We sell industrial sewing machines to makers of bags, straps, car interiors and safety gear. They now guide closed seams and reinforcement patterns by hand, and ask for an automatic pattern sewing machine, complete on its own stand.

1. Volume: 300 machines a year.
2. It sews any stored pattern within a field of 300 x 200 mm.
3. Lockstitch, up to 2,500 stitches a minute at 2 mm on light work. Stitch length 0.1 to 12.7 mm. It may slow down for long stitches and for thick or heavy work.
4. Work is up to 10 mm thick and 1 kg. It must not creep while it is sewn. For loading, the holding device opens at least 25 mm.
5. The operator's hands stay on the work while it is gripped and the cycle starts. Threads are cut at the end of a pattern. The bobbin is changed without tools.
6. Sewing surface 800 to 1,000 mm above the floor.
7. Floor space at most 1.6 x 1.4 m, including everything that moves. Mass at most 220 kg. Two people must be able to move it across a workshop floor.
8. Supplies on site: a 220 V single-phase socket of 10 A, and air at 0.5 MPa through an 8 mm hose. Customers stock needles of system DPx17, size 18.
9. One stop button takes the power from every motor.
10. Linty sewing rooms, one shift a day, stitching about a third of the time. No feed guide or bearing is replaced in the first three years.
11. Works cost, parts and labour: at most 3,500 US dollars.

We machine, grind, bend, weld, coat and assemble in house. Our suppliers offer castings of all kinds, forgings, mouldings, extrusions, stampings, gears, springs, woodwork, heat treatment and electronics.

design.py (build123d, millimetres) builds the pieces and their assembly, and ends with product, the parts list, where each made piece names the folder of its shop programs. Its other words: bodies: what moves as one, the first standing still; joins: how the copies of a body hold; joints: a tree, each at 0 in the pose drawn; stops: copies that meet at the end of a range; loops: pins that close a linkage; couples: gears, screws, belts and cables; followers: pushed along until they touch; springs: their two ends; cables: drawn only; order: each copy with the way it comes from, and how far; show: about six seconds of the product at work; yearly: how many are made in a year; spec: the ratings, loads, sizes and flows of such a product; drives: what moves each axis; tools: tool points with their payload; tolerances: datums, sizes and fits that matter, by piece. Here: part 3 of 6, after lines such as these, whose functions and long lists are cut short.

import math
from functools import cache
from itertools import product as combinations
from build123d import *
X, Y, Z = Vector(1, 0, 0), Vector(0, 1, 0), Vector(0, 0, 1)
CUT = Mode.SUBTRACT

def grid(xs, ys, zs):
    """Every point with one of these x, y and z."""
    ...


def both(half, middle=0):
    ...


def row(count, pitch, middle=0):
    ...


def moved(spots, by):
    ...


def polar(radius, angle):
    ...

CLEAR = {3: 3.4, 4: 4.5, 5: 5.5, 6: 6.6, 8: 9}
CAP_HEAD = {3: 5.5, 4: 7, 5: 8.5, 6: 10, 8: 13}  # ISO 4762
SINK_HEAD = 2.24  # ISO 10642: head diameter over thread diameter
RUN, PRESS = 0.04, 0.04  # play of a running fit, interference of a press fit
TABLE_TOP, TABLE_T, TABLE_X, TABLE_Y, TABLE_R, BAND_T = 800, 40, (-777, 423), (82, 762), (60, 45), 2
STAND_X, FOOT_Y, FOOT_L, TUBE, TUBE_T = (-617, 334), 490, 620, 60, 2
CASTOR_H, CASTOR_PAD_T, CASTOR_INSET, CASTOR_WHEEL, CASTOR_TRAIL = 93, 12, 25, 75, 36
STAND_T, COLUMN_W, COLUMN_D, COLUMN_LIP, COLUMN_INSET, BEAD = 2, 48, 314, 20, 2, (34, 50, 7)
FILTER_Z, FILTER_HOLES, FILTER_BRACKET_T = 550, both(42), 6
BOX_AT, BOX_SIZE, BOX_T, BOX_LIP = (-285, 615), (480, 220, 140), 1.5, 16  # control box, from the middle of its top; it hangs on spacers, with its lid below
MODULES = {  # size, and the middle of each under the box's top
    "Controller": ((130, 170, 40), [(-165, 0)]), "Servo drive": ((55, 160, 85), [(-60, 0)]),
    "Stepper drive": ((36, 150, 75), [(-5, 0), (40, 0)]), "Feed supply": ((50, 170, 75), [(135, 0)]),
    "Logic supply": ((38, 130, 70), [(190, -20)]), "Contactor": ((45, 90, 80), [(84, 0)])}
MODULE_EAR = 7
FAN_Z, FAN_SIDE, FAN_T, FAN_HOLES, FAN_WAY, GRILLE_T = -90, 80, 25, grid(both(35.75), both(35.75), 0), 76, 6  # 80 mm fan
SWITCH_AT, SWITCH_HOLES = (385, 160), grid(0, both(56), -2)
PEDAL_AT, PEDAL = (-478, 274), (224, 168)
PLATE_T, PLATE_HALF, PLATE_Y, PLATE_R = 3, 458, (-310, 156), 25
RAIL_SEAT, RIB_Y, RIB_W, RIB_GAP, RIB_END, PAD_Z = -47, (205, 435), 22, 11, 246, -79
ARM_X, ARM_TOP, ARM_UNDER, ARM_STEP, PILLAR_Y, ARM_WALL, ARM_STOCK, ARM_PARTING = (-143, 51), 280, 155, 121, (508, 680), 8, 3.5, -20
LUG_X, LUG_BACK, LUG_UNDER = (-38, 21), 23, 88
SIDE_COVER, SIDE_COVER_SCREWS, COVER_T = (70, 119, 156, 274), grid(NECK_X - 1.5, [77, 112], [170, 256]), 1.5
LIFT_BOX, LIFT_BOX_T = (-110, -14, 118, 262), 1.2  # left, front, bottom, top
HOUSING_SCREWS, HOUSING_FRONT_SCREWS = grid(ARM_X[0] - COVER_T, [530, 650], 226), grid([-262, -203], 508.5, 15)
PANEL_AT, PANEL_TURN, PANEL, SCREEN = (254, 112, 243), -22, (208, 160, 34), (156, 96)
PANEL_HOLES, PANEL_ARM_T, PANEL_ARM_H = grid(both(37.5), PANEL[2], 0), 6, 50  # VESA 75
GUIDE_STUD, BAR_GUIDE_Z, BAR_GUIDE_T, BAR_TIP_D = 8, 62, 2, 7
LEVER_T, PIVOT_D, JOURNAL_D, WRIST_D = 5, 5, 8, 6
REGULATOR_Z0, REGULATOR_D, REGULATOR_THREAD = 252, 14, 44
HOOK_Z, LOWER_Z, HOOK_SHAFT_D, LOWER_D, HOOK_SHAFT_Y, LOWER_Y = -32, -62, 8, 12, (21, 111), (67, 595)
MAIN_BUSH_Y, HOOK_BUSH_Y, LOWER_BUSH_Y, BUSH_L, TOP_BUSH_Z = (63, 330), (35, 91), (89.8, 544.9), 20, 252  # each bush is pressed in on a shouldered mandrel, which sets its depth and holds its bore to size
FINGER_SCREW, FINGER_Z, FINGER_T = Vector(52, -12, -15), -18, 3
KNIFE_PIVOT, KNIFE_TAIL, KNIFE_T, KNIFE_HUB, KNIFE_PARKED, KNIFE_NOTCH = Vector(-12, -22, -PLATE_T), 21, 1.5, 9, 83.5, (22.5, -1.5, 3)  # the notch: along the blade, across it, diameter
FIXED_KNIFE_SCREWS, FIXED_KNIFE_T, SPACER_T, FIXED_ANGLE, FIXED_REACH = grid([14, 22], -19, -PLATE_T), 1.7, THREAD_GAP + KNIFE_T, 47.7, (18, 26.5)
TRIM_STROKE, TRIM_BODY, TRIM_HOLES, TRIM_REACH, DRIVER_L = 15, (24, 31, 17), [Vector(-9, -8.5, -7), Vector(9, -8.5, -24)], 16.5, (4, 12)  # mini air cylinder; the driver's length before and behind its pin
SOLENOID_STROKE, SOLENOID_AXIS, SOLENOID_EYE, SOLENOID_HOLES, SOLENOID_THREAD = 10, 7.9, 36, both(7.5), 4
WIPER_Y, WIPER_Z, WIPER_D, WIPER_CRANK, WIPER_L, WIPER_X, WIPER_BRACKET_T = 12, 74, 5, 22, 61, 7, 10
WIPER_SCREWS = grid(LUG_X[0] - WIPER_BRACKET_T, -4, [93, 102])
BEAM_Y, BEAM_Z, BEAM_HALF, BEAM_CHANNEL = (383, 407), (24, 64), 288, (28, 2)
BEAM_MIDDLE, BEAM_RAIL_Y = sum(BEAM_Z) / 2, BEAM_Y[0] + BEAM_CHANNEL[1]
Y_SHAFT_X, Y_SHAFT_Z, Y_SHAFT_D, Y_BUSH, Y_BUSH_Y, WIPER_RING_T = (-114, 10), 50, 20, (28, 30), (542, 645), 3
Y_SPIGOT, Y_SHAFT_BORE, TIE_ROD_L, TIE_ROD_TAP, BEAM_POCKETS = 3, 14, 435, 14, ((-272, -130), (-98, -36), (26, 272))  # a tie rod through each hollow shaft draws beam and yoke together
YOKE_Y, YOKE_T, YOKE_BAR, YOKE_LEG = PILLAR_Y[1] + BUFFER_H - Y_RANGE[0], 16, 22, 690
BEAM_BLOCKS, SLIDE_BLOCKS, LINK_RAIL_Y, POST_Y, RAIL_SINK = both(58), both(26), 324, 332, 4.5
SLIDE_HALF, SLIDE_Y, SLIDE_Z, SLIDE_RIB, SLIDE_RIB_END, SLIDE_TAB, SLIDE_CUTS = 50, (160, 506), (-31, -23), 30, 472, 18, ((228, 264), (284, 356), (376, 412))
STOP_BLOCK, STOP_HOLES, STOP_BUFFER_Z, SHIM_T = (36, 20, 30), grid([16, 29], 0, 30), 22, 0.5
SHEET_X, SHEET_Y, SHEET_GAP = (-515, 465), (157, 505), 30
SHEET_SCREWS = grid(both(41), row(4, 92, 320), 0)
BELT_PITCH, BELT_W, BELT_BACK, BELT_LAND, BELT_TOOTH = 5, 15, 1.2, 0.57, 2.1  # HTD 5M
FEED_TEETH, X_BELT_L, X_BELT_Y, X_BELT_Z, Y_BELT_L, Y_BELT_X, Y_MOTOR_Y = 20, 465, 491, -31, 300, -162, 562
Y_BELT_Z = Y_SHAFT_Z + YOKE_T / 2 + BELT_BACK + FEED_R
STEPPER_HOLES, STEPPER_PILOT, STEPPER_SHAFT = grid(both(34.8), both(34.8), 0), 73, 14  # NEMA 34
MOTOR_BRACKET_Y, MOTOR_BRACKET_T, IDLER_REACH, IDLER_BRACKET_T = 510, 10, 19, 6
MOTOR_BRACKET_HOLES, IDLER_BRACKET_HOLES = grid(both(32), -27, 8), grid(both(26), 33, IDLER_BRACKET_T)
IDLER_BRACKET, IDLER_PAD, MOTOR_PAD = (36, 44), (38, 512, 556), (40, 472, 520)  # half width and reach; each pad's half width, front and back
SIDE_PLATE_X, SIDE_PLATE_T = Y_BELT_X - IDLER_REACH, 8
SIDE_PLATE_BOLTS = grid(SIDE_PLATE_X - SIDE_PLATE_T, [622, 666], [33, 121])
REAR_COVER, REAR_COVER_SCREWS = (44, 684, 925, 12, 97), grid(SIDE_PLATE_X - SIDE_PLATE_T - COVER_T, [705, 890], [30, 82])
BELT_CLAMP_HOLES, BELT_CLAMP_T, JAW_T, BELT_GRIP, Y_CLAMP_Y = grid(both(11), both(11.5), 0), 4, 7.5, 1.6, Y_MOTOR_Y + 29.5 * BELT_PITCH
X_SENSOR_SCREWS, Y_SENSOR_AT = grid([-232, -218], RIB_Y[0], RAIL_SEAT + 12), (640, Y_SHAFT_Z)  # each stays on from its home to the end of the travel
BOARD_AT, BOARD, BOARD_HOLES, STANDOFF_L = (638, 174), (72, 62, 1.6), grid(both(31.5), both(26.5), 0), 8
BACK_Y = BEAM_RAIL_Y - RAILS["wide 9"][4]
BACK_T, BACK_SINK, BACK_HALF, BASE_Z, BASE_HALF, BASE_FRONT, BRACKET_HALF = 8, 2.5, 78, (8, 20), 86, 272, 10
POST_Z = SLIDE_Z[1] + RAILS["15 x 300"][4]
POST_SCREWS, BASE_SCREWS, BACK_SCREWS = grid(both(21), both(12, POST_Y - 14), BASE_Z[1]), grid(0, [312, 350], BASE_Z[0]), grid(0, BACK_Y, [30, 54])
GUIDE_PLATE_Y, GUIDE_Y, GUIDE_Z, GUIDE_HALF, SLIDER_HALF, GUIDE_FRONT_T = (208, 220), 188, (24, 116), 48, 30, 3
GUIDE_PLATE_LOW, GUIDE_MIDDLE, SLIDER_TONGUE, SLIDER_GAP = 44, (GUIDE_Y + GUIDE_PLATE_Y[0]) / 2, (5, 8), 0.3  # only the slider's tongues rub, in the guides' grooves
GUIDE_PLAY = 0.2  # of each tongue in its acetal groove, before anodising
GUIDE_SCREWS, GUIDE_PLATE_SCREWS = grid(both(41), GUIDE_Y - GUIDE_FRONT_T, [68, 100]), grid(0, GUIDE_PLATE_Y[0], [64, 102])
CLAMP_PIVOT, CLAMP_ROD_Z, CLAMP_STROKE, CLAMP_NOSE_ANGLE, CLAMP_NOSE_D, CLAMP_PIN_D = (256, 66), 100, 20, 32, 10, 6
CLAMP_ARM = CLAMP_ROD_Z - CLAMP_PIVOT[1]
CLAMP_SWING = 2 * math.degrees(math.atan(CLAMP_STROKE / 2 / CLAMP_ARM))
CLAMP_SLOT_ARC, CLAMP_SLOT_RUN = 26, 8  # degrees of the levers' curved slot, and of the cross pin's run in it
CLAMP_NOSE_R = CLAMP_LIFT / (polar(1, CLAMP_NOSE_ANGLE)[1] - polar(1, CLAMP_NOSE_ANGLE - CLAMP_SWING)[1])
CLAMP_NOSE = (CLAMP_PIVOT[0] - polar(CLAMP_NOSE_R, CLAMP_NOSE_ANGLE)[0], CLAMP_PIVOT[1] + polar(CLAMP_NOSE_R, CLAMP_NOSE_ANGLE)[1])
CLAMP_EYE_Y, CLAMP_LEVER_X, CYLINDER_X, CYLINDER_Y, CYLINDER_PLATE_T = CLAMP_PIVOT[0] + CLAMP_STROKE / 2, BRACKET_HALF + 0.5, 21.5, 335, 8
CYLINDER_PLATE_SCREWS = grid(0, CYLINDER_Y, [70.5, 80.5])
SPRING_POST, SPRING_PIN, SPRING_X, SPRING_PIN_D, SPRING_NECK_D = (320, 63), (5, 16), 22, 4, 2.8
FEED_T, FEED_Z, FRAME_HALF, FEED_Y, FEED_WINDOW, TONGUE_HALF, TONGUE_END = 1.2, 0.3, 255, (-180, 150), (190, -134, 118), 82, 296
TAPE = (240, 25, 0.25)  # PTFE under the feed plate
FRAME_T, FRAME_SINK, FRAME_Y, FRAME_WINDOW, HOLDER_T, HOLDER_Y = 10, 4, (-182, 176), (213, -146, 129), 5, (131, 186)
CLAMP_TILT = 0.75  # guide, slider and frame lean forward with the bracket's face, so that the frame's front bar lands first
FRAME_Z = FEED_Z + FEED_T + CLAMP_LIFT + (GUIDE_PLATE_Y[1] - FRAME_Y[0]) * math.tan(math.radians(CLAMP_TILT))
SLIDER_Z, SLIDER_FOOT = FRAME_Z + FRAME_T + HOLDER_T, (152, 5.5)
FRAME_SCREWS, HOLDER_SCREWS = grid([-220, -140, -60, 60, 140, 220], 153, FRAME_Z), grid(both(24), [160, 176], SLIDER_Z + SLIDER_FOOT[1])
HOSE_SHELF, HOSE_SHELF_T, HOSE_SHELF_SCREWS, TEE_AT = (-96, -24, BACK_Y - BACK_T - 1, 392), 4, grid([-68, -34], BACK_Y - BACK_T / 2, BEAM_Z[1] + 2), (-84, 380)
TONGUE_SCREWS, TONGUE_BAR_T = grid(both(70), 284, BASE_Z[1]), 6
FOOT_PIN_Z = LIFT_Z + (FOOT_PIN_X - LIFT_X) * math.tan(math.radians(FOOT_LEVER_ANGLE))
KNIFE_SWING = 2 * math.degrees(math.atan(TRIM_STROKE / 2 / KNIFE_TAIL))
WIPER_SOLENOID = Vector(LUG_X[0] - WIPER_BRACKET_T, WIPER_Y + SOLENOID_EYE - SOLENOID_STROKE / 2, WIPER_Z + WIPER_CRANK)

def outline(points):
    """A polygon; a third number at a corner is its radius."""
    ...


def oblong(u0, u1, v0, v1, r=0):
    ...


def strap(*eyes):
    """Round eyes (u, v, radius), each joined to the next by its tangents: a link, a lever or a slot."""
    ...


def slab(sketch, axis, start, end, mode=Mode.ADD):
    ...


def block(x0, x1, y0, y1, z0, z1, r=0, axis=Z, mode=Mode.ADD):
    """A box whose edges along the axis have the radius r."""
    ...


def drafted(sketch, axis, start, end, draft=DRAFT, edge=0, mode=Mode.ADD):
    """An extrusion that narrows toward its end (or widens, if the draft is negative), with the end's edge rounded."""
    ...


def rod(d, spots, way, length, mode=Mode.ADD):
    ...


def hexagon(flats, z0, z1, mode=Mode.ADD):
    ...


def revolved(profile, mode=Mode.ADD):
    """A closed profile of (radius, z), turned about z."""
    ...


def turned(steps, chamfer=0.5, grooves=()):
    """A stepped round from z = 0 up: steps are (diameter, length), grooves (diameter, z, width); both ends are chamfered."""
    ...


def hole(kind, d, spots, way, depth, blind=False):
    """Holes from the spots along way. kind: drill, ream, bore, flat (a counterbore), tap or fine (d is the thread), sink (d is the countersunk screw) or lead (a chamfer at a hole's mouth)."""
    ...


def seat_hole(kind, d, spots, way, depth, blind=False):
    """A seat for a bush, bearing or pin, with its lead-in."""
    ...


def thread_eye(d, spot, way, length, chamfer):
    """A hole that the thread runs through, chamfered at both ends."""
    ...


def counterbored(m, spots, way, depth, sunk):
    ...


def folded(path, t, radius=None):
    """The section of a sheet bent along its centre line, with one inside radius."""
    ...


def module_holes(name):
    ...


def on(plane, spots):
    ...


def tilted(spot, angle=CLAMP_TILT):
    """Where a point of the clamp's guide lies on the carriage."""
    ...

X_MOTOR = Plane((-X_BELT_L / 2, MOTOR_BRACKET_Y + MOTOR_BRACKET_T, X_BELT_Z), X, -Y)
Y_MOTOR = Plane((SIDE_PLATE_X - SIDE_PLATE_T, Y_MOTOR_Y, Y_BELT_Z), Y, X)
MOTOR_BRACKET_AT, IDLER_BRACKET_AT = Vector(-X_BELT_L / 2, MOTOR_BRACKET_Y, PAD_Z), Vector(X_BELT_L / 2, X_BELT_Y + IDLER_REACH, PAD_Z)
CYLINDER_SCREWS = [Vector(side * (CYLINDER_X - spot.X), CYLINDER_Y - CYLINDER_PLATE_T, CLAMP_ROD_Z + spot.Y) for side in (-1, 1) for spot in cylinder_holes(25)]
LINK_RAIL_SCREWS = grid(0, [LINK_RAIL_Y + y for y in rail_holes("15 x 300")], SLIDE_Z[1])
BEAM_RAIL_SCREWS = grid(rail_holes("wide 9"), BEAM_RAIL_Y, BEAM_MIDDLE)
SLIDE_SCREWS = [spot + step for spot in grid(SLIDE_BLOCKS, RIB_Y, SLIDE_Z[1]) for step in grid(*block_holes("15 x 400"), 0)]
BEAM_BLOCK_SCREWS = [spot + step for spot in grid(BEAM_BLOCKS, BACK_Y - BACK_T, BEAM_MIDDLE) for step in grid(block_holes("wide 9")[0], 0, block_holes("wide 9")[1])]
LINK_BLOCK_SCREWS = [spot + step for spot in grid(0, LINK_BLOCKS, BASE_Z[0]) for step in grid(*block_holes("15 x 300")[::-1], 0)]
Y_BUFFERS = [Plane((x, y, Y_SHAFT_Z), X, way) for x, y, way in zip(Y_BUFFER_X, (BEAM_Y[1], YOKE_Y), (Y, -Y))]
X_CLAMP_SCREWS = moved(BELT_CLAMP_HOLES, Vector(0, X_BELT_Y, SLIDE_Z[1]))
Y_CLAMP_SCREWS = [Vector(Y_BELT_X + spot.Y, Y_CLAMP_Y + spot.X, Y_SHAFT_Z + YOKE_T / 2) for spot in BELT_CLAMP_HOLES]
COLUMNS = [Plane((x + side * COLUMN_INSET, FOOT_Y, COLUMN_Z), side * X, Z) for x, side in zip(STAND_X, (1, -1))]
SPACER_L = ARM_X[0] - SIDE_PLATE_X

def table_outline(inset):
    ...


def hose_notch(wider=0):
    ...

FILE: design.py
def make_basket_finger():
    x, y = FINGER_SCREW.X, FINGER_SCREW.Y
    with BuildPart() as finger:
        slab(outline([(x + 6, y - 6.5, 2), (x + 6, y + 6.5, 2), (x - 12, y + 6.5), (x - 20, y + 2.5), (1.8, y + 2.5), (1.8, -3, 1), (-1.8, -3, 1), (-1.8, y - 4, 3), (x - 20, y - 4), (x - 12, y - 6.5)]), Z, 0, FINGER_T)
        hole("drill", CLEAR[4], Vector(x, y, 0), Z, FINGER_T)
    return finger.part


def blade(along, across, angle=KNIFE_PARKED):
    """A point of a knife, from its pivot."""
    return tuple(Vector(along, across).rotate(Axis.Z, angle))[:2]


def make_moving_knife(stock=0):
    """About its pivot, as parked. Its point parts the loop: the cloth's strand and the bobbin thread slide into the notch, and the needle's strand is drawn out round the horn, uncut."""
    tail, (r, across, d) = 180 + KNIFE_SWING / 2, KNIFE_NOTCH
    inner, outer = r - (d - stock) / 2, r + (d - stock) / 2
    with BuildPart() as knife:
        slab(strap((*polar(KNIFE_TAIL + 2, tail), 4), (0, 0, KNIFE_HUB)), Z, 0, KNIFE_T)
        slab(outline([blade(6, -4), (*blade(18, -4), 2), blade(inner, across), blade(outer, across), (*blade(outer + 0.3, -6.3), 0.2), (*blade(30, 1), 2), (*blade(30, 4), 1.5), blade(6, 4)]), Z, 0, KNIFE_T)
        rod(d - stock, Vector(*blade(r, across), 0), Z, KNIFE_T, CUT)
        slab(strap((*polar(KNIFE_TAIL - 0.5, tail), 1.6), (*polar(KNIFE_TAIL + 2, tail), 1.6)), Z, 0, KNIFE_T, CUT)
        hole("ream", PIVOT_D, Vector(0, 0, 0), Z, KNIFE_T)
    return knife.part


FIXED_EDGE, FIXED_BEVEL = [blade(r, 0, FIXED_ANGLE) for r in (FIXED_REACH[1] + 3, FIXED_REACH[0] - 3)], 25  # the bevel runs out past both ends of the edge


def make_fixed_knife():
    """About the moving knife's pivot, where a pad keeps that knife flat on it."""
    (near, far), (start, end), screws = FIXED_REACH, map(Vector, FIXED_EDGE), moved(FIXED_KNIFE_SCREWS, -KNIFE_PIVOT)
    edge, right, y = Plane(start + Z * FIXED_KNIFE_T, Z.cross((end - start).normalized()), (start - end).normalized()), screws[1].X + 5, screws[0].Y
    behind = lambda r, back: blade(r, -back, FIXED_ANGLE)
    with BuildPart() as knife:
        slab(outline([(0, 0), behind(9, 5), behind(near, 5), behind(near, 0), behind(far, 0), behind(far, 6), (screws[0].X + 1, y + 5), (right, y + 5, 2), (right, y - 5, 2), (0, -6)]), Z, 0, FIXED_KNIFE_T)
        rod(2 * KNIFE_HUB, Vector(0, 0, 0), Z, FIXED_KNIFE_T)
        extrude(edge * outline([(0, 0), polar(6, FIXED_BEVEL * -edge.y_dir.Z), (0, -3 * edge.y_dir.Z)]), amount=-(start - end).length, mode=CUT)
        hole("drill", CLEAR[3], screws, Z, FIXED_KNIFE_T)
        hole("drill", PIVOT_D + 0.2, Vector(0, 0, 0), Z, FIXED_KNIFE_T)
    return knife.part


def make_knife_spacer():
    with BuildPart() as spacer:
        slab(strap(*[(spot.X, spot.Y, 4) for spot in FIXED_KNIFE_SCREWS]), Z, 0, SPACER_T)
        hole("drill", CLEAR[3], moved(FIXED_KNIFE_SCREWS, Z * PLATE_T), Z, SPACER_T)
    return spacer.part


def make_knife_driver():
    """Screwed onto the trimmer cylinder's rod; its pin stands right through the knife's slot."""
    front, back = DRIVER_L
    with BuildPart() as driver:
        block(-5, 5, -front, back, -5, 5)
        seat_hole("ream", 2.97, Vector(0, 0, 5), -Z, 10)
        hole("tap", 5, Vector(0, back, 0), -Y, 7, True)
    return driver.part


def make_wiper_bracket():
    z = WIPER_SOLENOID.Z
    with BuildPart() as bracket:
        slab(outline([(WIPER_Y - 8, WIPER_Z - 7, 5), (WIPER_Y + 8, WIPER_Z - 7, 5), (WIPER_Y + 10, z - 8, 4), (60, z - 8, 2), (60, z + 10, 2), (-9, z + 10, 2), (-9, z - 8, 2), (WIPER_Y - 8, z - 8, 4)]), X, -WIPER_BRACKET_T, 0)
        hole("ream", WIPER_D, Vector(0, WIPER_Y, WIPER_Z), -X, WIPER_BRACKET_T)
        counterbored(3, moved(WIPER_SCREWS, -X * LUG_X[0]), X, WIPER_BRACKET_T, 3.5)
        counterbored(3, grid(0, [WIPER_SOLENOID.Y + y for y in SOLENOID_HOLES], z), -X, WIPER_BRACKET_T, 1)
    return bracket.part


WIPER_CRANK_T, WIPER_HUB = 4, 5
WIPER_SHAFT_X = LUG_X[0] - WIPER_BRACKET_T - 0.3 - WIPER_CRANK_T - WIPER_HUB


def make_wiper_shaft():
    length = WIPER_X - WIPER_SHAFT_X
    seat, journal = WIPER_CRANK_T + WIPER_HUB, WIPER_BRACKET_T + 0.6
    with BuildPart() as shaft:
        turned([(4 - RUN / 2, seat), (WIPER_D - RUN, journal), (8, length - seat - journal)], 0.3)
        hole("tap", 3, Vector(0, 0, length), -Z, 7, True)
    return shaft.part


def make_wiper_crank():
    with BuildPart() as crank:
        slab(strap((0, 0, 5), (WIPER_CRANK + 2, 0, 3.5)), Z, 0, WIPER_CRANK_T)
        slab(strap((WIPER_CRANK - 1, 0, 1.1), (WIPER_CRANK + 2, 0, 1.1)), Z, 0, WIPER_CRANK_T, CUT)
        rod(10, Vector(0, 0, 0), -Z, WIPER_HUB)
        hole("ream", 4, Vector(0, 0, WIPER_CRANK_T), -Z, WIPER_CRANK_T + WIPER_HUB)
        hole("tap", 3, Vector(-5, 0, -WIPER_HUB / 2), X, 4)
    return crank.part


def make_wiper():
    with BuildPart() as wiper:
        slab(folded([(0.5, 0), (0.5, 0.5 - WIPER_L), (-WIPER_X - 3, 0.5 - WIPER_L)], 1), Y, -1.5, 1.5)
        slab(strap((0, 0, 4.5), (0, -14, 1.4)), X, 0, 1)
        hole("drill", CLEAR[3], Vector(0, 0, 0), X, 1)
    return wiper.part


# ======== Thread path
STUD_L = 10
STUD_RELIEF = (4.6, STUD_L - 2, 2)


def make_spool_pin():
    with BuildPart() as pin:
        turned([(6, STUD_L), (10, 90)], 0.8, [STUD_RELIEF])
    return pin.part


TENSION_SEAT, TENSION_DISC_T, TENSION_BORE, TENSION_SPRING_L = STUD_L + 8, 3, 5.5, 12


def make_tension_post():
    """The light first tension. The inner disc is pressed on against its shoulder; the outer one floats under the spring."""
    with BuildPart() as post:
        turned([(6, STUD_L), (12, TENSION_SEAT - STUD_L), (TENSION_BORE + PRESS, TENSION_DISC_T), (5, 30 - TENSION_DISC_T)], 0.6, [STUD_RELIEF])
    return post.part


def make_tension_disc():
    with BuildPart() as disc:
        turned([(22, TENSION_DISC_T)], 0.6)
        hole("ream", TENSION_BORE, Vector(0, 0, TENSION_DISC_T), -Z, TENSION_DISC_T)
    return disc.part


def make_thread_guide():
    with BuildPart() as guide:
        turned([(4, GUIDE_STUD), (7, 12)], 0.5, [(3, GUIDE_STUD - 1.5, 1.5)])
        thread_eye(2.5, Vector(0, -3.5, GUIDE_STUD + 8), Y, 7, 1)
    return guide.part


def coil(outer, wire, length):
    with BuildPart() as spring:
        rod(outer, Vector(0, 0, 0), Z, length)
        rod(outer - 2 * wire, Vector(0, 0, 0), Z, length, CUT)
    return spring.part


TENSION_SPRING, PRESSER_SPRING = (7, 0.5, TENSION_SPRING_L), (12, 1.5, REGULATOR_Z0 - FOOT_PIN_Z - 7)

CLAMP_SPRING_ENDS = Vector(0, *SPRING_POST), Vector(0, CLAMP_PIVOT[0] + SPRING_PIN[0], CLAMP_PIVOT[1] + SPRING_PIN[1])
CLAMP_SPRING = (11, 1.6, (CLAMP_SPRING_ENDS[1] - CLAMP_SPRING_ENDS[0]).length + SPRING_NECK_D)  # inside the hooks, which lie round the far side of the anchors' necks


def make_tension_spring():
    return coil(*TENSION_SPRING)


def make_presser_spring():
    return coil(*PRESSER_SPRING)


def make_clamp_spring():
    return coil(*CLAMP_SPRING)


# ======== Feed
def make_beam():
    (front, back), (low, high), (channel, deep) = BEAM_Y, BEAM_Z, BEAM_CHANNEL
    with BuildPart() as beam:
        block(-BEAM_HALF, BEAM_HALF, front, back, low, high)
        block(-BEAM_HALF, BEAM_HALF, front, front + deep, *both(channel / 2, BEAM_MIDDLE), mode=CUT)
        hole("tap", 3, BEAM_RAIL_SCREWS, Y, 8, True)
        hole("tap", 6, grid(Y_SHAFT_X, back, Y_SHAFT_Z), -Y, Y_SPIGOT + TIE_ROD_TAP, True)
        hole("flat", Y_SHAFT_D, grid(Y_SHAFT_X, back, Y_SHAFT_Z), -Y, Y_SPIGOT)
        hole("tap", 4, Y_BUFFERS[0].origin, -Y, 10, True)
        for x0, x1 in BEAM_POCKETS:
            block(x0, x1, back - 11, back, low + 5, high - 5, 7.5, Y, CUT)
        for side in (-1, 1):
            hole("tap", 3, grid(side * BEAM_HALF, front + 14, both(12, BEAM_MIDDLE)), -X * side, 8, True)
    return beam.part


def make_beam_cap():
    with BuildPart() as cap:
        block(0, 2, BEAM_Y[0] - 5, BEAM_Y[1], *both((BEAM_Z[1] - BEAM_Z[0]) / 2), 1.5, X)
        hole("sink", 3, grid(2, BEAM_Y[0] + 14, both(12)), -X, 2)
    return cap.part


Y_SHAFT_L = YOKE_Y - BEAM_Y[1] + Y_SPIGOT


def make_y_shaft():
    with BuildPart() as shaft:
        turned([(Y_SHAFT_D, Y_SHAFT_L)], 1)
        rod(Y_SHAFT_BORE, Vector(0, 0, 0), Z, Y_SHAFT_L, CUT)
    return shaft.part


def make_yoke():
    left, right, leg = Y_BELT_X - 16, Y_SHAFT_X[1] + 16, Y_BELT_X + 16
    with BuildPart() as yoke:
        slab(outline([(left, YOKE_LEG, 3), (leg, YOKE_LEG, 3), (leg, YOKE_Y, 8), (right, YOKE_Y, 3), (right, YOKE_Y + YOKE_BAR, 3), (left, YOKE_Y + YOKE_BAR, 8)]), Z, -YOKE_T / 2, YOKE_T / 2)
        hole("drill", CLEAR[6], grid(Y_SHAFT_X, YOKE_Y + YOKE_BAR, 0), -Y, YOKE_BAR)
        hole("tap", 4, Y_BUFFERS[1].origin - Z * Y_SHAFT_Z, Y, 10, True)
        hole("tap", 3, moved(Y_CLAMP_SCREWS, -Z * Y_SHAFT_Z), -Z, 10, True)
    return yoke.part


def make_belt_clamp():
    """Presses the X belt into its jaw, and keeps fingers off it between the sheets."""
    with BuildPart() as clamp:
        block(-45, 45, -15, 15, 0, BELT_CLAMP_T, 3)
        hole("drill", CLEAR[3], BELT_CLAMP_HOLES, Z, BELT_CLAMP_T)
    return clamp.part


def make_belt_jaw():
    """Its face lies on z = 0, with pockets for seven teeth of an HTD 5M belt. The lands beside the belt take the screws' preload."""
    with BuildPart() as jaw:
        block(-18, 18, -15, 15, -JAW_T, BELT_GRIP, 3)
        block(-18, 18, *both(BELT_W / 2 + 0.5), 0, BELT_GRIP, mode=CUT)
        for x in row(7, BELT_PITCH):
            slab(strap(*[(x, y, 1.75) for y in both(BELT_W / 2)]), Z, -BELT_TOOTH - 0.3, BELT_GRIP, CUT)
        hole("drill", CLEAR[3], lifted(BELT_CLAMP_HOLES, BELT_GRIP), -Z, JAW_T + BELT_GRIP)
    return jaw.part


def make_y_motor_plate():
    local = lambda spots: moved(spots, -X * SIDE_PLATE_X)
    with BuildPart() as plate:
        slab(outline([(516, 22, 6), (902, 22, 6), (902, 92, 6), (676, 92, 4), (676, 132, 6), (516, 132, 6)]), X, -SIDE_PLATE_T, 0)
        block(-SIDE_PLATE_T, 0, 725, 835, 42, 72, 12, X, CUT)
        slab(strap(*[(y, Y_BELT_Z, 4.2) for y in both(4, Y_MOTOR_Y + Y_BELT_L)]), X, -SIDE_PLATE_T, 0, CUT)  # the idler slides to tighten the belt
        rod(STEPPER_PILOT + 0.3, Vector(0, Y_MOTOR_Y, Y_BELT_Z), -X, SIDE_PLATE_T, CUT)
        hole("tap", 6, local(on(Y_MOTOR, STEPPER_HOLES)), X, SIDE_PLATE_T)
        hole("drill", CLEAR[6], local(SIDE_PLATE_BOLTS), X, SIDE_PLATE_T)
        hole("tap", 4, moved(local(REAR_COVER_SCREWS), X * COVER_T), X, SIDE_PLATE_T)
        hole("fine", 8, Vector(0, *Y_SENSOR_AT), -X, SIDE_PLATE_T)
    return plate.part


def make_plate_spacer():  # for the Y motor plate and the control box
    with BuildPart() as spacer:
        turned([(14, SPACER_L)])
        hole("drill", CLEAR[6], Vector(0, 0, SPACER_L), -Z, SPACER_L)
    return spacer.part


def make_stop_block():
    """Backs a buffer at each end of the X slide's way."""
    length, width, height = STOP_BLOCK
    with BuildPart() as stop:
        block(0, length, -width / 2, width / 2, 0, height)
        hole("drill", CLEAR[5], STOP_HOLES, -Z, height)
        hole("tap", 4, Vector(0, 0, STOP_BUFFER_Z), X, 9.5, True)
    return stop.part


def make_x_motor_bracket():
    axis = X_BELT_Z - PAD_Z
    with BuildPart() as bracket:
        slab(outline([(-36, 0), (MOTOR_BRACKET_T, 0), (MOTOR_BRACKET_T, 101), (0, 101), (0, 8), (-36, 8)]), X, -43, 43)
        rod(STEPPER_PILOT + 0.1, Vector(0, 0, axis), Y, MOTOR_BRACKET_T, CUT)
        hole("tap", 6, moved(on(X_MOTOR, STEPPER_HOLES), -MOTOR_BRACKET_AT), -Y, MOTOR_BRACKET_T)
        hole("tap", 4, moved(HOUSING_FRONT_SCREWS, Y * COVER_T - MOTOR_BRACKET_AT), Y, MOTOR_BRACKET_T)
        hole("drill", CLEAR[6], MOTOR_BRACKET_HOLES, -Z, 8)
    return bracket.part


def make_x_idler_bracket():
    t, axis, (half, reach) = IDLER_BRACKET_T, X_BELT_Z - PAD_Z, IDLER_BRACKET
    with BuildPart() as bracket:
        slab(folded([(t / 2, axis + 16), (t / 2, t / 2), (reach, t / 2)], t), X, -half, half)
        slab(strap(*[(x, axis, 4.2) for x in both(4)]), Y, 0, t, CUT)  # the idler slides to tighten the belt
        hole("drill", CLEAR[6], IDLER_BRACKET_HOLES, -Z, t)
    return bracket.part


def make_x_slide():
    (front, back), (low, floor) = SLIDE_Y, SLIDE_Z
    with BuildPart() as slide:
        tab = [(-SLIDE_HALF - out, RIB_Y[0] + y, r) for out, y, r in ((0, 8, 7.5), (SLIDE_TAB, 8, 3), (SLIDE_TAB, -8, 3), (0, -8, 7.5))]  # passes over the home sensor
        slab(outline([(-SLIDE_HALF, front, 5), (SLIDE_HALF, front, 5), (SLIDE_HALF, back, 5), (-SLIDE_HALF, back, 5), *tab]), Z, low, floor)
        block(-SLIDE_HALF, SLIDE_HALF, front + 5, SLIDE_RIB_END, floor, -PLATE_T)  # ribs that carry the cover sheets and wall the slot between them
        block(-SLIDE_RIB, SLIDE_RIB, front + 12, back, floor, -PLATE_T, 7.5, mode=CUT)
        for side, (y0, y1) in combinations((-1, 1), SLIDE_CUTS):  # for lightness
            block(*sorted((side * (SLIDE_RIB + 4), side * 2 * SLIDE_HALF)), y0, y1, low, 0, 7.5, mode=CUT)
        for spot in SLIDE_SCREWS:
            rib = (-PLATE_T - floor) * (abs(spot.X) > SLIDE_RIB)
            counterbored(3, spot + Z * rib, -Z, floor - low + rib, 3.5 + rib)
        hole("tap", 3, lifted(LINK_RAIL_SCREWS, low), Z, floor - low)
        hole("tap", 3, X_CLAMP_SCREWS, -Z, floor - low)
        hole("tap", 3, moved(SHEET_SCREWS, -Z * PLATE_T), -Z, 7, True)
    return slide.part


def cover_sheet(side):  # the slot between the two stays open
    with BuildPart() as sheet:
        block(*sorted((side * SHEET_GAP, SHEET_X[side > 0])), *SHEET_Y, -PLATE_T, 0, 4)
        hole("sink", 3, [spot for spot in SHEET_SCREWS if spot.X * side > 0], -Z, PLATE_T)
    return sheet.part


def make_left_sheet():
    return cover_sheet(-1)


def make_right_sheet():
    return cover_sheet(1)


# ======== Carriage and clamp
POST_PLAN, POST_TOP = (-27, 27, *both(42, POST_Y)), BASE_Z[0] - SHIM_T


def make_carriage_post():
    with BuildPart() as post:
        block(*POST_PLAN, POST_Z, POST_TOP, 4)
        counterbored(3, moved(LINK_BLOCK_SCREWS, -Z * SHIM_T), -Z, POST_TOP - POST_Z, 6 - SHIM_T)
        hole("tap", 5, moved(POST_SCREWS, Z * (POST_TOP - BASE_Z[1])), -Z, POST_TOP - POST_Z)
    return post.part


def make_post_shim():
    """Picked to fill the gap that is measured under the carriage, so that the beam's and the slide's guides don't load each other."""
    with BuildPart() as shim:
        block(*POST_PLAN, 0, SHIM_T, 4)
        hole("drill", CLEAR[6], moved(POST_SCREWS, -Z * BASE_Z[1]), Z, SHIM_T)
    return shim.part


def make_carriage_base():
    t = BASE_Z[1] - BASE_Z[0]
    with BuildPart() as base:
        slab(outline([(-BASE_HALF, BASE_FRONT, 3), (BASE_HALF, BASE_FRONT, 3), (BASE_HALF, 330, 10), (50, BACK_Y - 2, 10), (-50, BACK_Y - 2, 10), (-BASE_HALF, 330, 10)]), Z, *BASE_Z)
        hole("drill", CLEAR[5], POST_SCREWS, -Z, t)
        hole("tap", 5, TONGUE_SCREWS, -Z, t)
        hole("sink", 5, BASE_SCREWS, Z, t)
    return base.part


def make_carriage_back():
    with BuildPart() as back:
        block(-BACK_HALF, BACK_HALF, BACK_Y - BACK_T, BACK_Y, BASE_Z[1], HOSE_SHELF_SCREWS[0].Z, 3, Y)
        hole("tap", 3, HOSE_SHELF_SCREWS, -Z, 6, True)
        counterbored(3, BEAM_BLOCK_SCREWS, Y, BACK_T, BACK_SINK)
        hole("sink", 5, BACK_SCREWS, -Y, BACK_T)
    return back.part


def make_hose_shelf():
    with BuildPart() as shelf:
        block(*HOSE_SHELF, 0, HOSE_SHELF_T, 4)
        hole("drill", CLEAR[3], moved(HOSE_SHELF_SCREWS, -Z * HOSE_SHELF_SCREWS[0].Z), Z, HOSE_SHELF_T)
        hole("tap", 4, Vector(*TEE_AT, 0), Z, HOSE_SHELF_T)
    return shelf.part


def make_clamp_bracket():
    front, back, seat, floor = GUIDE_PLATE_Y[1], BACK_Y - BACK_T, CYLINDER_Y - CYLINDER_PLATE_T, BASE_Z[1]
    lean = math.tan(math.radians(CLAMP_TILT))
    with BuildPart() as bracket:
        slab(outline([(back, floor), (back, 61), (seat, 61, 3.5), (seat, 86), (front + 18, 86, 8), (front + 14, 110), *[(front - (z - FRAME_Z) * lean, z) for z in (110, 54)], (302, 54, 8), (302, floor)]), X, -BRACKET_HALF, BRACKET_HALF)
        for side in (-1, 1):  # pockets that leave ribs
            for y0, y1, z0, z1 in ((270, 306, 59, 81), (318, 346, 36, 55)):
                block(*sorted((side * 4, side * BRACKET_HALF)), y0, y1, z0, z1, 4, X, CUT)
        hole("tap", 6, Vector(BRACKET_HALF, *CLAMP_PIVOT), -X, 2 * BRACKET_HALF)
        hole("ream", SPRING_PIN_D - 0.03, Vector(BRACKET_HALF, *SPRING_POST), -X, 2 * BRACKET_HALF)
        hole("tap", 5, moved(BASE_SCREWS, Z * (floor - BASE_Z[0])), Z, 9.5, True)
        hole("tap", 5, moved(BACK_SCREWS, -Y * BACK_T), -Y, 9.5, True)
        hole("tap", 4, moved(CYLINDER_PLATE_SCREWS, -Y * CYLINDER_PLATE_T), -Y, 10, True)
        hole("tap", 5, [tilted((0, front, spot.Z)) for spot in GUIDE_PLATE_SCREWS], Y.rotate(Axis.X, CLAMP_TILT), 11, True)
    return bracket.part


def make_cylinder_plate():
    front = CYLINDER_Y - CYLINDER_PLATE_T
    with BuildPart() as plate:
        slab(outline([(-10, 65), (10, 65), (10, 79, 4), (42, 79, 3), (42, 121, 3), (-42, 121, 3), (-42, 79, 3), (-10, 79, 4)]), Y, front, CYLINDER_Y)
        hole("drill", 12, grid(both(CYLINDER_X), front, CLAMP_ROD_Z), Y, CYLINDER_PLATE_T)
        hole("drill", CLEAR[5], CYLINDER_SCREWS, Y, CYLINDER_PLATE_T)
        hole("sink", 4, CYLINDER_PLATE_SCREWS, -Y, CYLINDER_PLATE_T)
    return plate.part


def make_guide_plate():
    t = GUIDE_PLATE_Y[1] - GUIDE_PLATE_Y[0]
    with BuildPart() as plate:
        block(-GUIDE_HALF, GUIDE_HALF, *GUIDE_PLATE_Y, GUIDE_PLATE_LOW, GUIDE_Z[1], 3, Y)
        for x in both(CLAMP_LEVER_X + LEVER_T / 2):  # the levers reach through
            slab(strap((x, 52, 3.5), (x, 106, 3.5)), Y, *GUIDE_PLATE_Y, CUT)
        hole("tap", 5, moved(GUIDE_SCREWS, Y * (GUIDE_PLATE_Y[0] - GUIDE_Y + GUIDE_FRONT_T)), Y, t)
        counterbored(5, GUIDE_PLATE_SCREWS, Y, t, 5.5)
    return plate.part


def make_slider_guide():
    """About the middle of the slider's side."""
    half, (deep, wide) = GUIDE_MIDDLE - GUIDE_Y, SLIDER_TONGUE
    with BuildPart() as guide:
        block(SLIDER_GAP, GUIDE_HALF - SLIDER_HALF, -half, half, *GUIDE_Z)
        block(0, deep + GUIDE_PLAY / 2, *both((wide + GUIDE_PLAY) / 2), *GUIDE_Z, mode=CUT)
        hole("drill", CLEAR[5], [Vector(spot.X - SLIDER_HALF, -half, spot.Z) for spot in GUIDE_SCREWS if spot.X > 0], Y, 2 * half)
    return guide.part


def make_guide_front():
    with BuildPart() as plate:
        block(-GUIDE_HALF, GUIDE_HALF, GUIDE_Y - GUIDE_FRONT_T, GUIDE_Y, SLIDER_Z + SLIDER_FOOT[1], GUIDE_Z[1], 2, Y)
        hole("drill", CLEAR[5], GUIDE_SCREWS, Y, GUIDE_FRONT_T)
    return plate.part


def make_clamp_slider():
    front, back, (toe, sole), (deep, wide) = GUIDE_Y + SLIDER_GAP, GUIDE_PLATE_Y[0] - SLIDER_GAP, SLIDER_FOOT, SLIDER_TONGUE
    with BuildPart() as slider:
        slab(outline([(toe, SLIDER_Z), (back, SLIDER_Z), (back, GUIDE_Z[1]), (front, GUIDE_Z[1]), (front, SLIDER_Z + sole), (toe, SLIDER_Z + sole)]), X, -SLIDER_HALF, SLIDER_HALF)
        block(*both(SLIDER_HALF + deep), *both(wide / 2, GUIDE_MIDDLE), SLIDER_Z, GUIDE_Z[1])
        block(-22, 22, front + 2.5, back, *both(CLAMP_NOSE_D / 2 + 0.05, tilted((0, *CLAMP_NOSE), -CLAMP_TILT).Z), 3.5, Y, CUT)  # the levers' noses work in it
        hole("drill", CLEAR[4], HOLDER_SCREWS, -Z, sole)
    return slider.part


def make_clamp_lever():
    """About its pivot, in (y, z), as raised. Its slot is curved so that the flank stands square to the piston rods on work of any thickness."""
    nose, throat, neck = [tuple(Vector(CLAMP_NOSE_R - back, -rise).rotate(Axis.Z, 180 - CLAMP_NOSE_ANGLE))[:2] for back, rise in ((0, 0), (0, 1.3), (14, 1.3))]
    top = lambda r: polar(r, 90 - CLAMP_SWING / 2)
    with BuildLine() as way:
        CenterArc(polar(CLAMP_ARM, 90 - CLAMP_SWING), CLAMP_STROKE / 2, 180 - CLAMP_SWING - CLAMP_SLOT_ARC / 2, CLAMP_SLOT_ARC)
    with BuildSketch() as slot:
        SlotArc(way.edge(), CLAMP_PIN_D + 0.1)
    with BuildPart() as lever:
        slab(outline([(0, 0), top(CLAMP_ARM + 3), (-12, CLAMP_ARM + 5, 10), neck]), Z, 0, LEVER_T)
        slab(strap((0, 0, 9), (*top(CLAMP_ARM + 3), 7.5)), Z, 0, LEVER_T)
        slab(strap((0, 0, 9), (*neck, 3.2), (*throat, 3.2)), Z, 0, LEVER_T)
        rod(CLAMP_NOSE_D, Vector(*nose, 0), Z, LEVER_T)
        slab(slot.sketch, Z, 0, LEVER_T, CUT)
        hole("ream", 8, Vector(0, 0, LEVER_T), -Z, LEVER_T)
        hole("ream", SPRING_PIN_D - 0.03, Vector(*SPRING_PIN, LEVER_T), -Z, LEVER_T)
    return lever.part


CROSS_PIN_HALF, CLIP_X = 29.5, CYLINDER_X + 4.7


def make_cross_pin():
    with BuildPart() as pin:
        turned([(CLAMP_PIN_D, 2 * CROSS_PIN_HALF)], 0.4, [(5, CROSS_PIN_HALF - CLIP_X - 0.7, 0.7), (5, CROSS_PIN_HALF + CLIP_X, 0.7)])  # for DIN 6799 clips
    return pin.part


def make_frame_holder():
    top = FRAME_Z + FRAME_T
    with BuildPart() as holder:
        slab(outline([(-FRAME_HALF, HOLDER_Y[0], 3), (FRAME_HALF, HOLDER_Y[0], 3), (FRAME_HALF, HOLDER_Y[1], 40), (-FRAME_HALF, HOLDER_Y[1], 40)]), Z, top, SLIDER_Z)
        hole("tap", 4, moved(FRAME_SCREWS, Z * FRAME_T) + [Vector(spot.X, spot.Y, top) for spot in HOLDER_SCREWS], Z, HOLDER_T)
    return holder.part


def make_clamp_frame():
    half, y0, y1 = FRAME_WINDOW
    with BuildPart() as frame:
        slab(outline([(-FRAME_HALF, FRAME_Y[0], 22), (FRAME_HALF, FRAME_Y[0], 22), (FRAME_HALF, FRAME_Y[1], 30), (-FRAME_HALF, FRAME_Y[1], 30)]), Z, FRAME_Z, FRAME_Z + FRAME_T)
        block(-half, half, y0, y1, FRAME_Z, FRAME_Z + FRAME_T, 6, mode=CUT)
        hole("drill", CLEAR[4] + 0.5, FRAME_SCREWS, Z, FRAME_T)
        hole("flat", 9, FRAME_SCREWS, Z, FRAME_SINK)
    return frame.part


def make_feed_plate():
    e, (half, y0, y1) = FEED_T / 2, FEED_WINDOW
    with BuildPart() as plate:
        slab(folded([(FEED_Y[1] - 10, FEED_Z + e), (232, FEED_Z + e), (262, BASE_Z[1] + e), (TONGUE_END, BASE_Z[1] + e)], FEED_T), X, -TONGUE_HALF, TONGUE_HALF)
        block(-FRAME_HALF, FRAME_HALF, *FEED_Y, FEED_Z, FEED_Z + FEED_T, 20)
        block(-half, half, y0, y1, FEED_Z, FEED_Z + FEED_T, 4, mode=CUT)
        hole("drill", CLEAR[5], TONGUE_SCREWS, Z, FEED_T)
    return plate.part


def make_tongue_bar():
    with BuildPart() as bar:
        block(-BASE_HALF, BASE_HALF, -11, 11, 0, TONGUE_BAR_T, 2)
        for x in row(7, 17):
            slab(strap((x, -4, 3), (x, 4, 3)), Z, 0, TONGUE_BAR_T, CUT)
        hole("drill", CLEAR[5], [Vector(spot.X, 0, 0) for spot in TONGUE_SCREWS], Z, TONGUE_BAR_T)
    return bar.part


def make_junction_board():
    w, h, t = BOARD
    with BuildPart() as board:
        block(-w / 2, w / 2, -h / 2, h / 2, 0, t)
        hole("drill", 3.2, BOARD_HOLES, Z, t)
    return board.part


# ======== Standard parts
KEY = {3: 2.5, 4: 3, 5: 4, 6: 5, 8: 6}  # hexagon key of a cap screw; a countersunk screw takes the next smaller
PAN_HEAD = {3: (5.6, 2.4), 4: (8, 3.1), 5: (9.5, 3.7), 4.8: (9.1, 4)}
NUTS = {4: (7, 3.2), 5: (8, 4.7), 6: (10, 5.2), 8: (13, 6.8), REGULATOR_D: (21, 7)}
SHOULDERS = {"5 x 6": (5, 6, 4, 5, 9, 4), "5 x 4": (5, 4, 3, 2.8, 8, 2), "8 x 6": (8, 6, 6, 9, 13, 5.5)}  # shoulder, its length, thread, its length, head, its height
SERVO_SHAFT, SERVO_FLANGE, STEPPER_FLANGE, STEPPER_L = 19, 8, 9, 146
KEYS = {SERVO_SHAFT: 6, STEPPER_SHAFT: 5}  # DIN 6885
ANCHOR_NECK, LUG_T, Y_SENSOR_TIP = 4.5, 0.8, 2
PLUG_L, TENSION_DISC_Z, RELEASE_DISC_T = 38, 18, 2
ROD_END_H, MODULE_EAR_T, VALVE_BASE_T, CLIP_DROP, CLIP_LOOP, TEE_H = 30, 5, 8, 16, 14, 14
FILTER_AT = Vector(COLUMNS[0].origin.X + COLUMN_W - STAND_T, FOOT_Y + 12 - COLUMN_D / 2, FILTER_Z)


@cache
def make_screw(standard, m, length):
    r = m / 2
    shank = [(0, -length), (0.2, -length), (r, m - length)] if standard in ("WOOD", "TAPPING") else [(0, -length), (0.78 * r, -length), (r, 0.12 * m - length)]
    with BuildPart() as screw:
        if standard == "ISO4762":
            revolved(shank + [(r, 0), (CAP_HEAD[m] / 2, 0), (CAP_HEAD[m] / 2, 0.9 * m), (0.45 * CAP_HEAD[m], m), (0, m)])
            hexagon(KEY[m], 0.45 * m, m, CUT)
        elif standard == "ISO10642":
            revolved(shank + [(r, r - SINK_HEAD * r), (SINK_HEAD * r, 0), (0, 0)])
            hexagon(KEY.get(m - 1, 2), -0.44 * m, 0, CUT)
        elif standard == "ISO4026":
            revolved(shank + [(r, 0), (0, 0)])
            hexagon(r, -0.4 * min(length, 1.2 * m), 0, CUT)
        elif standard == "ISO4017":
            revolved(shank + [(r, 0), (0, 0)])
            hexagon(NUTS[m][0], 0, 0.66 * m)
        else:
            head, top = PAN_HEAD[m] if standard != "WOOD" else (2 * m, 0)
            revolved(shank + ([(r, 0), (head / 2, 0), (head / 2, 0.45 * top), (0.3 * head, top)] if top else [(r, -r), (m, 0)]) + [(0, top)])
            for a, b in ((0.5 * m, 0.1 * m), (0.1 * m, 0.5 * m)):  # cross recess
                block(-a, a, -b, b, top - 0.4 * m, top, mode=CUT)
    return screw.part


def make_shoulder_screw(size):
    d, length, m, thread, head, height = SHOULDERS[size]
    with BuildPart() as screw:
        revolved([(0, -thread), (m / 2, -thread), (m / 2, 0), (d / 2 - RUN / 2, 0), (d / 2 - RUN / 2, length), (head / 2, length), (head / 2, length + height), (0, length + height)])
        hexagon(d / 2, length + height / 2, length + height, CUT)
    return screw.part


def make_nut(m):
    with BuildPart() as nut:
        hexagon(NUTS[m][0], 0, NUTS[m][1])
        rod(m, Vector(0, 0, 0), Z, NUTS[m][1], CUT)
    return nut.part


def make_knurled_nut():
    with BuildPart() as nut:
        revolved([(2.5, 0), (5, 0), (5, 6.5), (10, 6.5), (10, 11.5), (2.5, 11.5)])
    return nut.part


def make_guard_screw():
    with BuildPart() as screw:
        revolved([(0, -10), (2.5, -10), (2.5, 0), (5, 0), (5, 6.5), (10, 6.5), (10, 11.5), (0, 11.5)])
    return screw.part


def make_pin(d, length):
    with BuildPart() as pin:
        turned([(d, length)], d / 10)
    return pin.part


def make_spring_anchor(length):
    with BuildPart() as pin:
        turned([(SPRING_PIN_D, length)], 0.4, [(SPRING_NECK_D, length - ANCHOR_NECK - 0.8, 1.6)])
    return pin.part


def make_earth_lug():
    with BuildPart() as lug:
        slab(strap((0, 0, 4.5), (0, -9, 2.5)), Z, 0, LUG_T)
        rod(4.3, Vector(0, 0, 0), Z, LUG_T, CUT)
    return lug.part


def make_stud(m, length):
    with BuildPart() as bar:
        rod(m, Vector(0, 0, 0), -Z, length)
    return bar.part


def make_sleeve(bore, outer, length):
    """A bush, or one ring of a bearing."""
    with BuildPart() as sleeve:
        revolved([(bore / 2, 0), (outer / 2 - 0.3, 0), (outer / 2, 0.3), (outer / 2, length - 0.3), (outer / 2 - 0.3, length), (bore / 2, length)])
    return sleeve.part


def make_bush(bore, outer):
    """With the bore that the mandrel leaves when it is pressed in."""
    return make_sleeve(bore + RUN, outer + PRESS, BUSH_L)


def make_washer(bore, outer, t):
    with BuildPart() as washer:
        revolved([(bore / 2, 0), (outer / 2, 0), (outer / 2, t), (bore / 2, t)])
    return washer.part


def make_set_collar():
    with BuildPart() as collar:
        add(make_sleeve(HOOK_SHAFT_D, 2 * HOOK_SHAFT_D, HOOK_SHAFT_D))
        rod(4, Vector(0, 0, HOOK_SHAFT_D / 2), X, HOOK_SHAFT_D, CUT)
    return collar.part


def make_magnet():
    with BuildPart() as magnet:
        turned([(10, 2)], 0.2)
    return magnet.part


def make_slide_tape():
    length, width, t = TAPE
    with BuildPart() as tape:
        block(*both(length / 2), *both(width / 2), -t, 0)
    return tape.part


def make_screw_cap():
    """Its peg sticks in the socket of an M5 cap screw."""
    with BuildPart() as cap:
        revolved([(0, 0), (6, 0), (6, 1.5, 1.2), (0, 2)])
        hexagon(KEY[5] + RUN, -2.5, 0)
    return cap.part


def make_grease_nipple():
    with BuildPart() as nipple:
        revolved([(0.8, -5.5), (3, -5.5), (3, 0), (2.4, 4), (2.4, 6), (3.25, 7.5, 1), (2, 10.5), (0.8, 10.5)])
        hexagon(7, 0, 3)
    return nipple.part


def make_oil_cup():
    """Its cup stands toward +x."""
    with BuildPart() as cup:
        rod(8, Vector(0, 0, -7), Z, 7)
        hexagon(10, 0, 4)
        rod(6, Vector(0, 0, 4), Z, 14)
        rod(12, Vector(-4, 0, 21), X, 16)
        rod(13, Vector(12, 0, 21), X, 1.5)  # lid
        rod(10, Vector(-2.5, 0, 21), X, 14.5, CUT)
        rod(3.2, Vector(0, 0, -7), Z, 28, CUT)
    return cup.part


def make_e_clip():
    with BuildPart() as clip:
        revolved([(2.5, 0), (5.5, 0), (5.5, 0.7), (2.5, 0.7)])
        slab(outline([(0, -2), (6, -2.1), (6, 2.1), (0, 2)]), Z, 0, 0.7, CUT)
    return clip.part


def make_standoff():
    with BuildPart() as post:
        hexagon(5.5, -STANDOFF_L, 0)
        rod(3, Vector(0, 0, -STANDOFF_L), -Z, 6)
        rod(3, Vector(0, 0, 0), -Z, 6, CUT)
    return post.part


def make_rubber_pad(d, height, m, stud):
    """A rubber cylinder on z = 0 with its stud pointing down."""
    with BuildPart() as pad:
        turned([(d, height)], 1)
        rod(m, Vector(0, 0, 0), -Z, stud)
    return pad.part


def make_socket():
    """Its flange bears on the box's wall, on z = 0."""
    with BuildPart() as socket:
        revolved([(0, -12), (8, -12), (8, 0), (9.5, 0), (9.5, 2), (8, 2), (8, 10), (0, 10)])
    return socket.part


def make_socket_nut():
    with BuildPart() as nut:
        hexagon(19, -BOX_T - 3, -BOX_T)
        rod(16, Vector(0, 0, 0), -Z, 5, CUT)
    return nut.part


def make_lead_plug():
    with BuildPart() as plug:
        revolved([(8, 3), (9.5, 3), (9.5, 13), (7.5, 14), (7.5, 30), (5.5, PLUG_L), (0, PLUG_L), (0, 10), (8, 10)])
    return plug.part


def make_cable_gland():
    with BuildPart() as gland:
        revolved([(3.5, -8), (8, -8), (8, 8), (9.5, 8), (9.5, 23, 5), (3.5, 23)])
        for z0, z1 in ((0, 5.5), (8, 16)):
            hexagon(19.1, z0, z1)
        rod(7, Vector(0, 0, 0), Z, 23, CUT)
    return gland.part


def make_gland_nut():
    with BuildPart() as nut:
        hexagon(22, -BOX_T - 5, -BOX_T)
        rod(16, Vector(0, 0, 0), -Z, 8, CUT)
    return nut.part


def make_edge_trim():
    """As it lies in the housing's notch; its lips are a little closer than the sheet is thick."""
    with BuildPart() as trim:
        slab(hose_notch(), Y, -COVER_T, 0)
        for y0, y1 in ((-COVER_T - 1.5, 0.1 - COVER_T), (-0.1, 1.5)):
            slab(hose_notch(5), Y, y0, y1)
        slab(hose_notch(-2), Y, -5, 5, CUT)
        block(ARM_X[0] - 0.5, 20, -5, 5, 0, ARM_TOP, mode=CUT)
    return trim.part


def make_hole_plug(d):
    r = d / 2
    with BuildPart() as plug:
        revolved([(0, -6), (r - 0.3, -6), (r + 0.3, -5), (r + 0.3, 0), (r + 2, 0), (r + 2, 1.5, 1.2), (0, 2)])
    return plug.part


def make_p_clip():
    """On the arm's left wall, about its screw."""
    r = CLIP_LOOP / 2
    with BuildPart() as clip:
        block(-1.5, 0, -5, 5, -CLIP_DROP, 5, 2, X)
        rod(CLIP_LOOP + 3, Vector(-r - 1.5, -5, -CLIP_DROP), Y, 10)
        rod(CLIP_LOOP, Vector(-r - 1.5, -5, -CLIP_DROP), Y, 10, CUT)
        rod(CLEAR[4], Vector(0, 0, 0), -X, 1.5, CUT)
    return clip.part

# ======== Bought units of the stand
def make_castor_fork(brake=False):
    """Its head seats on z = 0, and the wheel trails toward +x."""
    axle = CASTOR_WHEEL / 2 - CASTOR_H
    with BuildPart() as fork:
        revolved([(0, 15), (6, 15), (6, 0), (22, 0), (28, -4, 1.5), (28, -7), (25, -7), (25, -9), (30, -10, 1), (30, -14), (0, -14)])
        slab(outline([(-26, -14), (CASTOR_TRAIL + 8, -14, 5), (CASTOR_TRAIL + 12, axle + 4, 12), (CASTOR_TRAIL + 8, axle - 11, 8), (CASTOR_TRAIL - 12, axle - 11, 8), (-24, -30, 15)]), Y, -20, 20)
        block(-18, 70, -17.5, 17.5, -90, -16.5, mode=CUT)
        block(-30, 70, -17.5, 17.5, -90, -34, mode=CUT)
        rod(8, Vector(CASTOR_TRAIL, -20, axle), Y, 40)
        for way in (Y, -Y):
            rod(14, Vector(CASTOR_TRAIL, 0, axle) + way * 20, way, 5)
        if brake:
            slab(folded([(36, -15.5), (74, -17), (94, -24), (110, -17)], 2.5), Y, -19, 19)
            for side in (-1, 1):
                slab(outline([(36, -15), (74, -17), (91, -23), (80, -36, 5), (36, -36)]), Y, side * 17.5, side * 20)
    return fork.part


def make_castor_wheel():
    r = CASTOR_WHEEL / 2
    with BuildPart() as wheel:
        revolved([(4.05, -17), (9, -17), (9, -9), (r - 12, -9), (r - 10, -16), (r, -16, 5), (r, 16, 5), (r - 10, 16), (r - 12, 9), (9, 9), (9, 17), (4.05, 17)])
    return wheel.part


def make_tube_plug():
    with BuildPart() as plug:
        drafted(oblong(*both(TUBE / 2), *both(TUBE / 2), 2 * TUBE_T), Z, 0, 4, edge=1.5)
        block(*both(TUBE / 2 - TUBE_T), *both(TUBE / 2 - TUBE_T), -17, 0, TUBE_T)
        block(*both(TUBE / 2 - 4), *both(TUBE / 2 - 4), -17, 0, 1, mode=CUT)
    return plug.part


def make_edge_band():
    with BuildPart() as band:
        slab(table_outline(0), Z, -TABLE_T, 0)
        fillet(band.faces().filter_by(Axis.Z).edges(), BAND_T - 0.3)
        slab(table_outline(BAND_T), Z, -TABLE_T, 0, CUT)
    return band.part


def make_pedal_base():
    w, d = PEDAL[0] / 2, PEDAL[1] / 2
    with BuildPart() as base:
        drafted(oblong(-w, w, -d, d, 16), Z, 6, 14, edge=2)
        drafted(oblong(2 - w, w - 2, d - 22, d - 2, 9), Z, 14, 56, 3, 4)
        slab(outline([(2 - d, 14), (d - 10, 14), (d - 10, 55), (22 - d, 42, 8)]), X, -6, 6)
        rod(20, grid(both(w - 24), both(d - 24), 0), Z, 6)
    return base.part


def make_treadle():
    d = PEDAL[1] / 2
    with BuildPart() as treadle:
        slab(outline([(14 - d, 14), (d - 24, 14), (d - 24, 44, 6), (14 - d, 34, 5)]), X, -43, 43)
        for x in row(9, 9):  # ribs
            slab(outline([(22 - d, 33), (d - 32, 42), (d - 32, 44.5), (22 - d, 36)]), X, x - 2, x + 2)
    return treadle.part


def make_module(name):
    w, d, h = MODULES[name][0]
    with BuildPart() as module:
        block(-w / 2, w / 2, -d / 2, d / 2, 0, h, 2)
        block(-12, 12, -d / 2 - 2 * MODULE_EAR, d / 2 + 2 * MODULE_EAR, 0, MODULE_EAR_T, 3)
        block(-6, 6, 15 - d / 2, d / 2 - 15, h, h + 6)  # terminal strip
        rod(4, module_holes(name), Z, MODULE_EAR_T, CUT)
    return module.part


def make_fan_frame():
    with BuildPart() as frame:
        block(*both(FAN_SIDE / 2), *both(FAN_SIDE / 2), 0, FAN_T, 3.5)
        rod(76.4, Vector(0, 0, 0), Z, FAN_T, CUT)
        rod(35, Vector(0, 0, 0), Z, 3)
        for a, b in ((39, 2), (2, 39)):  # struts
            block(-a, a, -b, b, 0, 3)
        rod(4.3, FAN_HOLES, Z, FAN_T, CUT)
    return frame.part


def make_fan_rotor():
    with BuildPart() as rotor:
        rod(35, Vector(0, 0, 3), Z, FAN_T - 3.5)
        for k in range(7):
            with Locations(Rot(0, 0, k * 360 / 7) * Pos(25, 0, 14) * Rot(50, 0, 0)):
                Box(22, 20, 1.2)
    return rotor.part


def make_filter_grille():
    with BuildPart() as grille:
        block(*both(FAN_SIDE / 2 + 2), *both(FAN_SIDE / 2 + 2), 0, GRILLE_T, 5)
        for x in row(11, 6):
            block(x - 2, x + 2, -30, 30, 0, GRILLE_T, mode=CUT)
        rod(4.3, FAN_HOLES, Z, GRILLE_T, CUT)
    return grille.part


def make_power_switch():
    with BuildPart() as switch:
        drafted(oblong(-27, 27, -48, 48, 5), Z, 0, -55, edge=3)
        block(-12, 12, -64, 64, -2, 0, 4)
        rod(CLEAR[5], SWITCH_HOLES, Z, 2, CUT)
        rod(15, grid(both(14), -46, -28), -Y, 8)
    return switch.part


def make_filter():
    """Filter and pressure regulator; its bracket lies behind the column's lip, on x = 0."""
    with BuildPart() as unit:
        block(-FILTER_BRACKET_T, 0, -7, 50, -52, 52, 4, X)
        block(-34, 0, 14, 50, -20, 20, 4)
        rod(30, Vector(-20, 32, -20), -Z, 70)
        with Locations(Plane((0, 32, 0), z_dir=X)):
            add(make_sleeve(1, 38, 54))
        rod(12, Vector(-17, 50, 0), Y, 12)
        rod(12, Vector(-17, 14, 0), -Y, 14)  # inlet elbow, with a nipple for the shop's 8 mm hose
        rod(8, Vector(-17, 6, 0), -Z, 36)
        rod(5, grid(0, 0, FILTER_HOLES), -X, FILTER_BRACKET_T, CUT)
    return unit.part


def make_mains_plug():
    """It hangs from its cord, which enters at z = 0."""
    with BuildPart() as plug:
        revolved([(0, 0), (5, 0), (7, -16), (0, -16)])
        slab(outline([(-9, -14, 4), (9, -14, 4), (19, -32, 8), (17, -52, 8), (-17, -52, 8), (-19, -32, 8)]), Y, -10, 10)
        for x, z in ((0, -26), (-8, -42), (8, -42)):
            block(x - 0.75, x + 0.75, -28, -10, z - 3, z + 3)
    return plug.part


# ======== Bought units of the head
def make_panel_case():
    w, h, d = PANEL[0] / 2, PANEL[1] / 2, PANEL[2]
    with BuildSketch() as face:
        with BuildLine():
            corners = [(-w + 4, 5 - h), (w - 4, 5 - h), (w - 4, h - 5), (-w + 4, h - 5)]
            for a, middle, b in zip(corners, [(0, -h), (w, 0), (0, h), (-w, 0)], corners[1:] + corners[:1]):
                ThreePointArc(a, middle, b)
        make_face()
        fillet(face.vertices(), 10)
    with BuildPart() as case:
        slab(face.sketch, Y, 0, d)
        fillet(case.faces().filter_by(Axis.Y).edges(), 6)
        drafted(oblong(*both(SCREEN[0] / 2 + 4), *both(SCREEN[1] / 2 + 4, 6), 5), Y, 0, 4, 40, mode=CUT)
        block(*both(SCREEN[0] / 2), 0, 5, *both(SCREEN[1] / 2, 6), mode=CUT)
        block(w - 4, w + 3, 6, 22, -2, 20, 2, X)  # USB socket
        for z in (-22, 16):  # keys in the left side
            block(-w - 2, 4 - w, 9, 21, z, z + 14, 2, X)
        block(-50, 8, 0, 1, 14 - h, 18 - h, 1.5, Y, CUT)
        rod(4, PANEL_HOLES, -Y, 10, CUT)
    return case.part


def make_panel_screen():
    with BuildPart() as screen:
        block(*both(SCREEN[0] / 2), 4, 5, *both(SCREEN[1] / 2, 6))
    return screen.part


def make_stop_switch():
    with BuildPart() as switch:
        revolved([(0, -20), (8, -20), (8, 0), (11.5, 0), (11.5, 5, 1), (9.2, 5), (9.2, 2), (0, 2)])
    return switch.part


def make_stop_nut():
    with BuildPart() as nut:
        hexagon(19, -LIFT_BOX_T - 3, -LIFT_BOX_T)
        rod(16, Vector(0, 0, 0), -Z, 5, CUT)
    return nut.part


def make_stop_button():
    with BuildPart() as button:
        revolved([(0, 2), (9, 2), (9, 13, 2.5), (0, 14)])
    return button.part
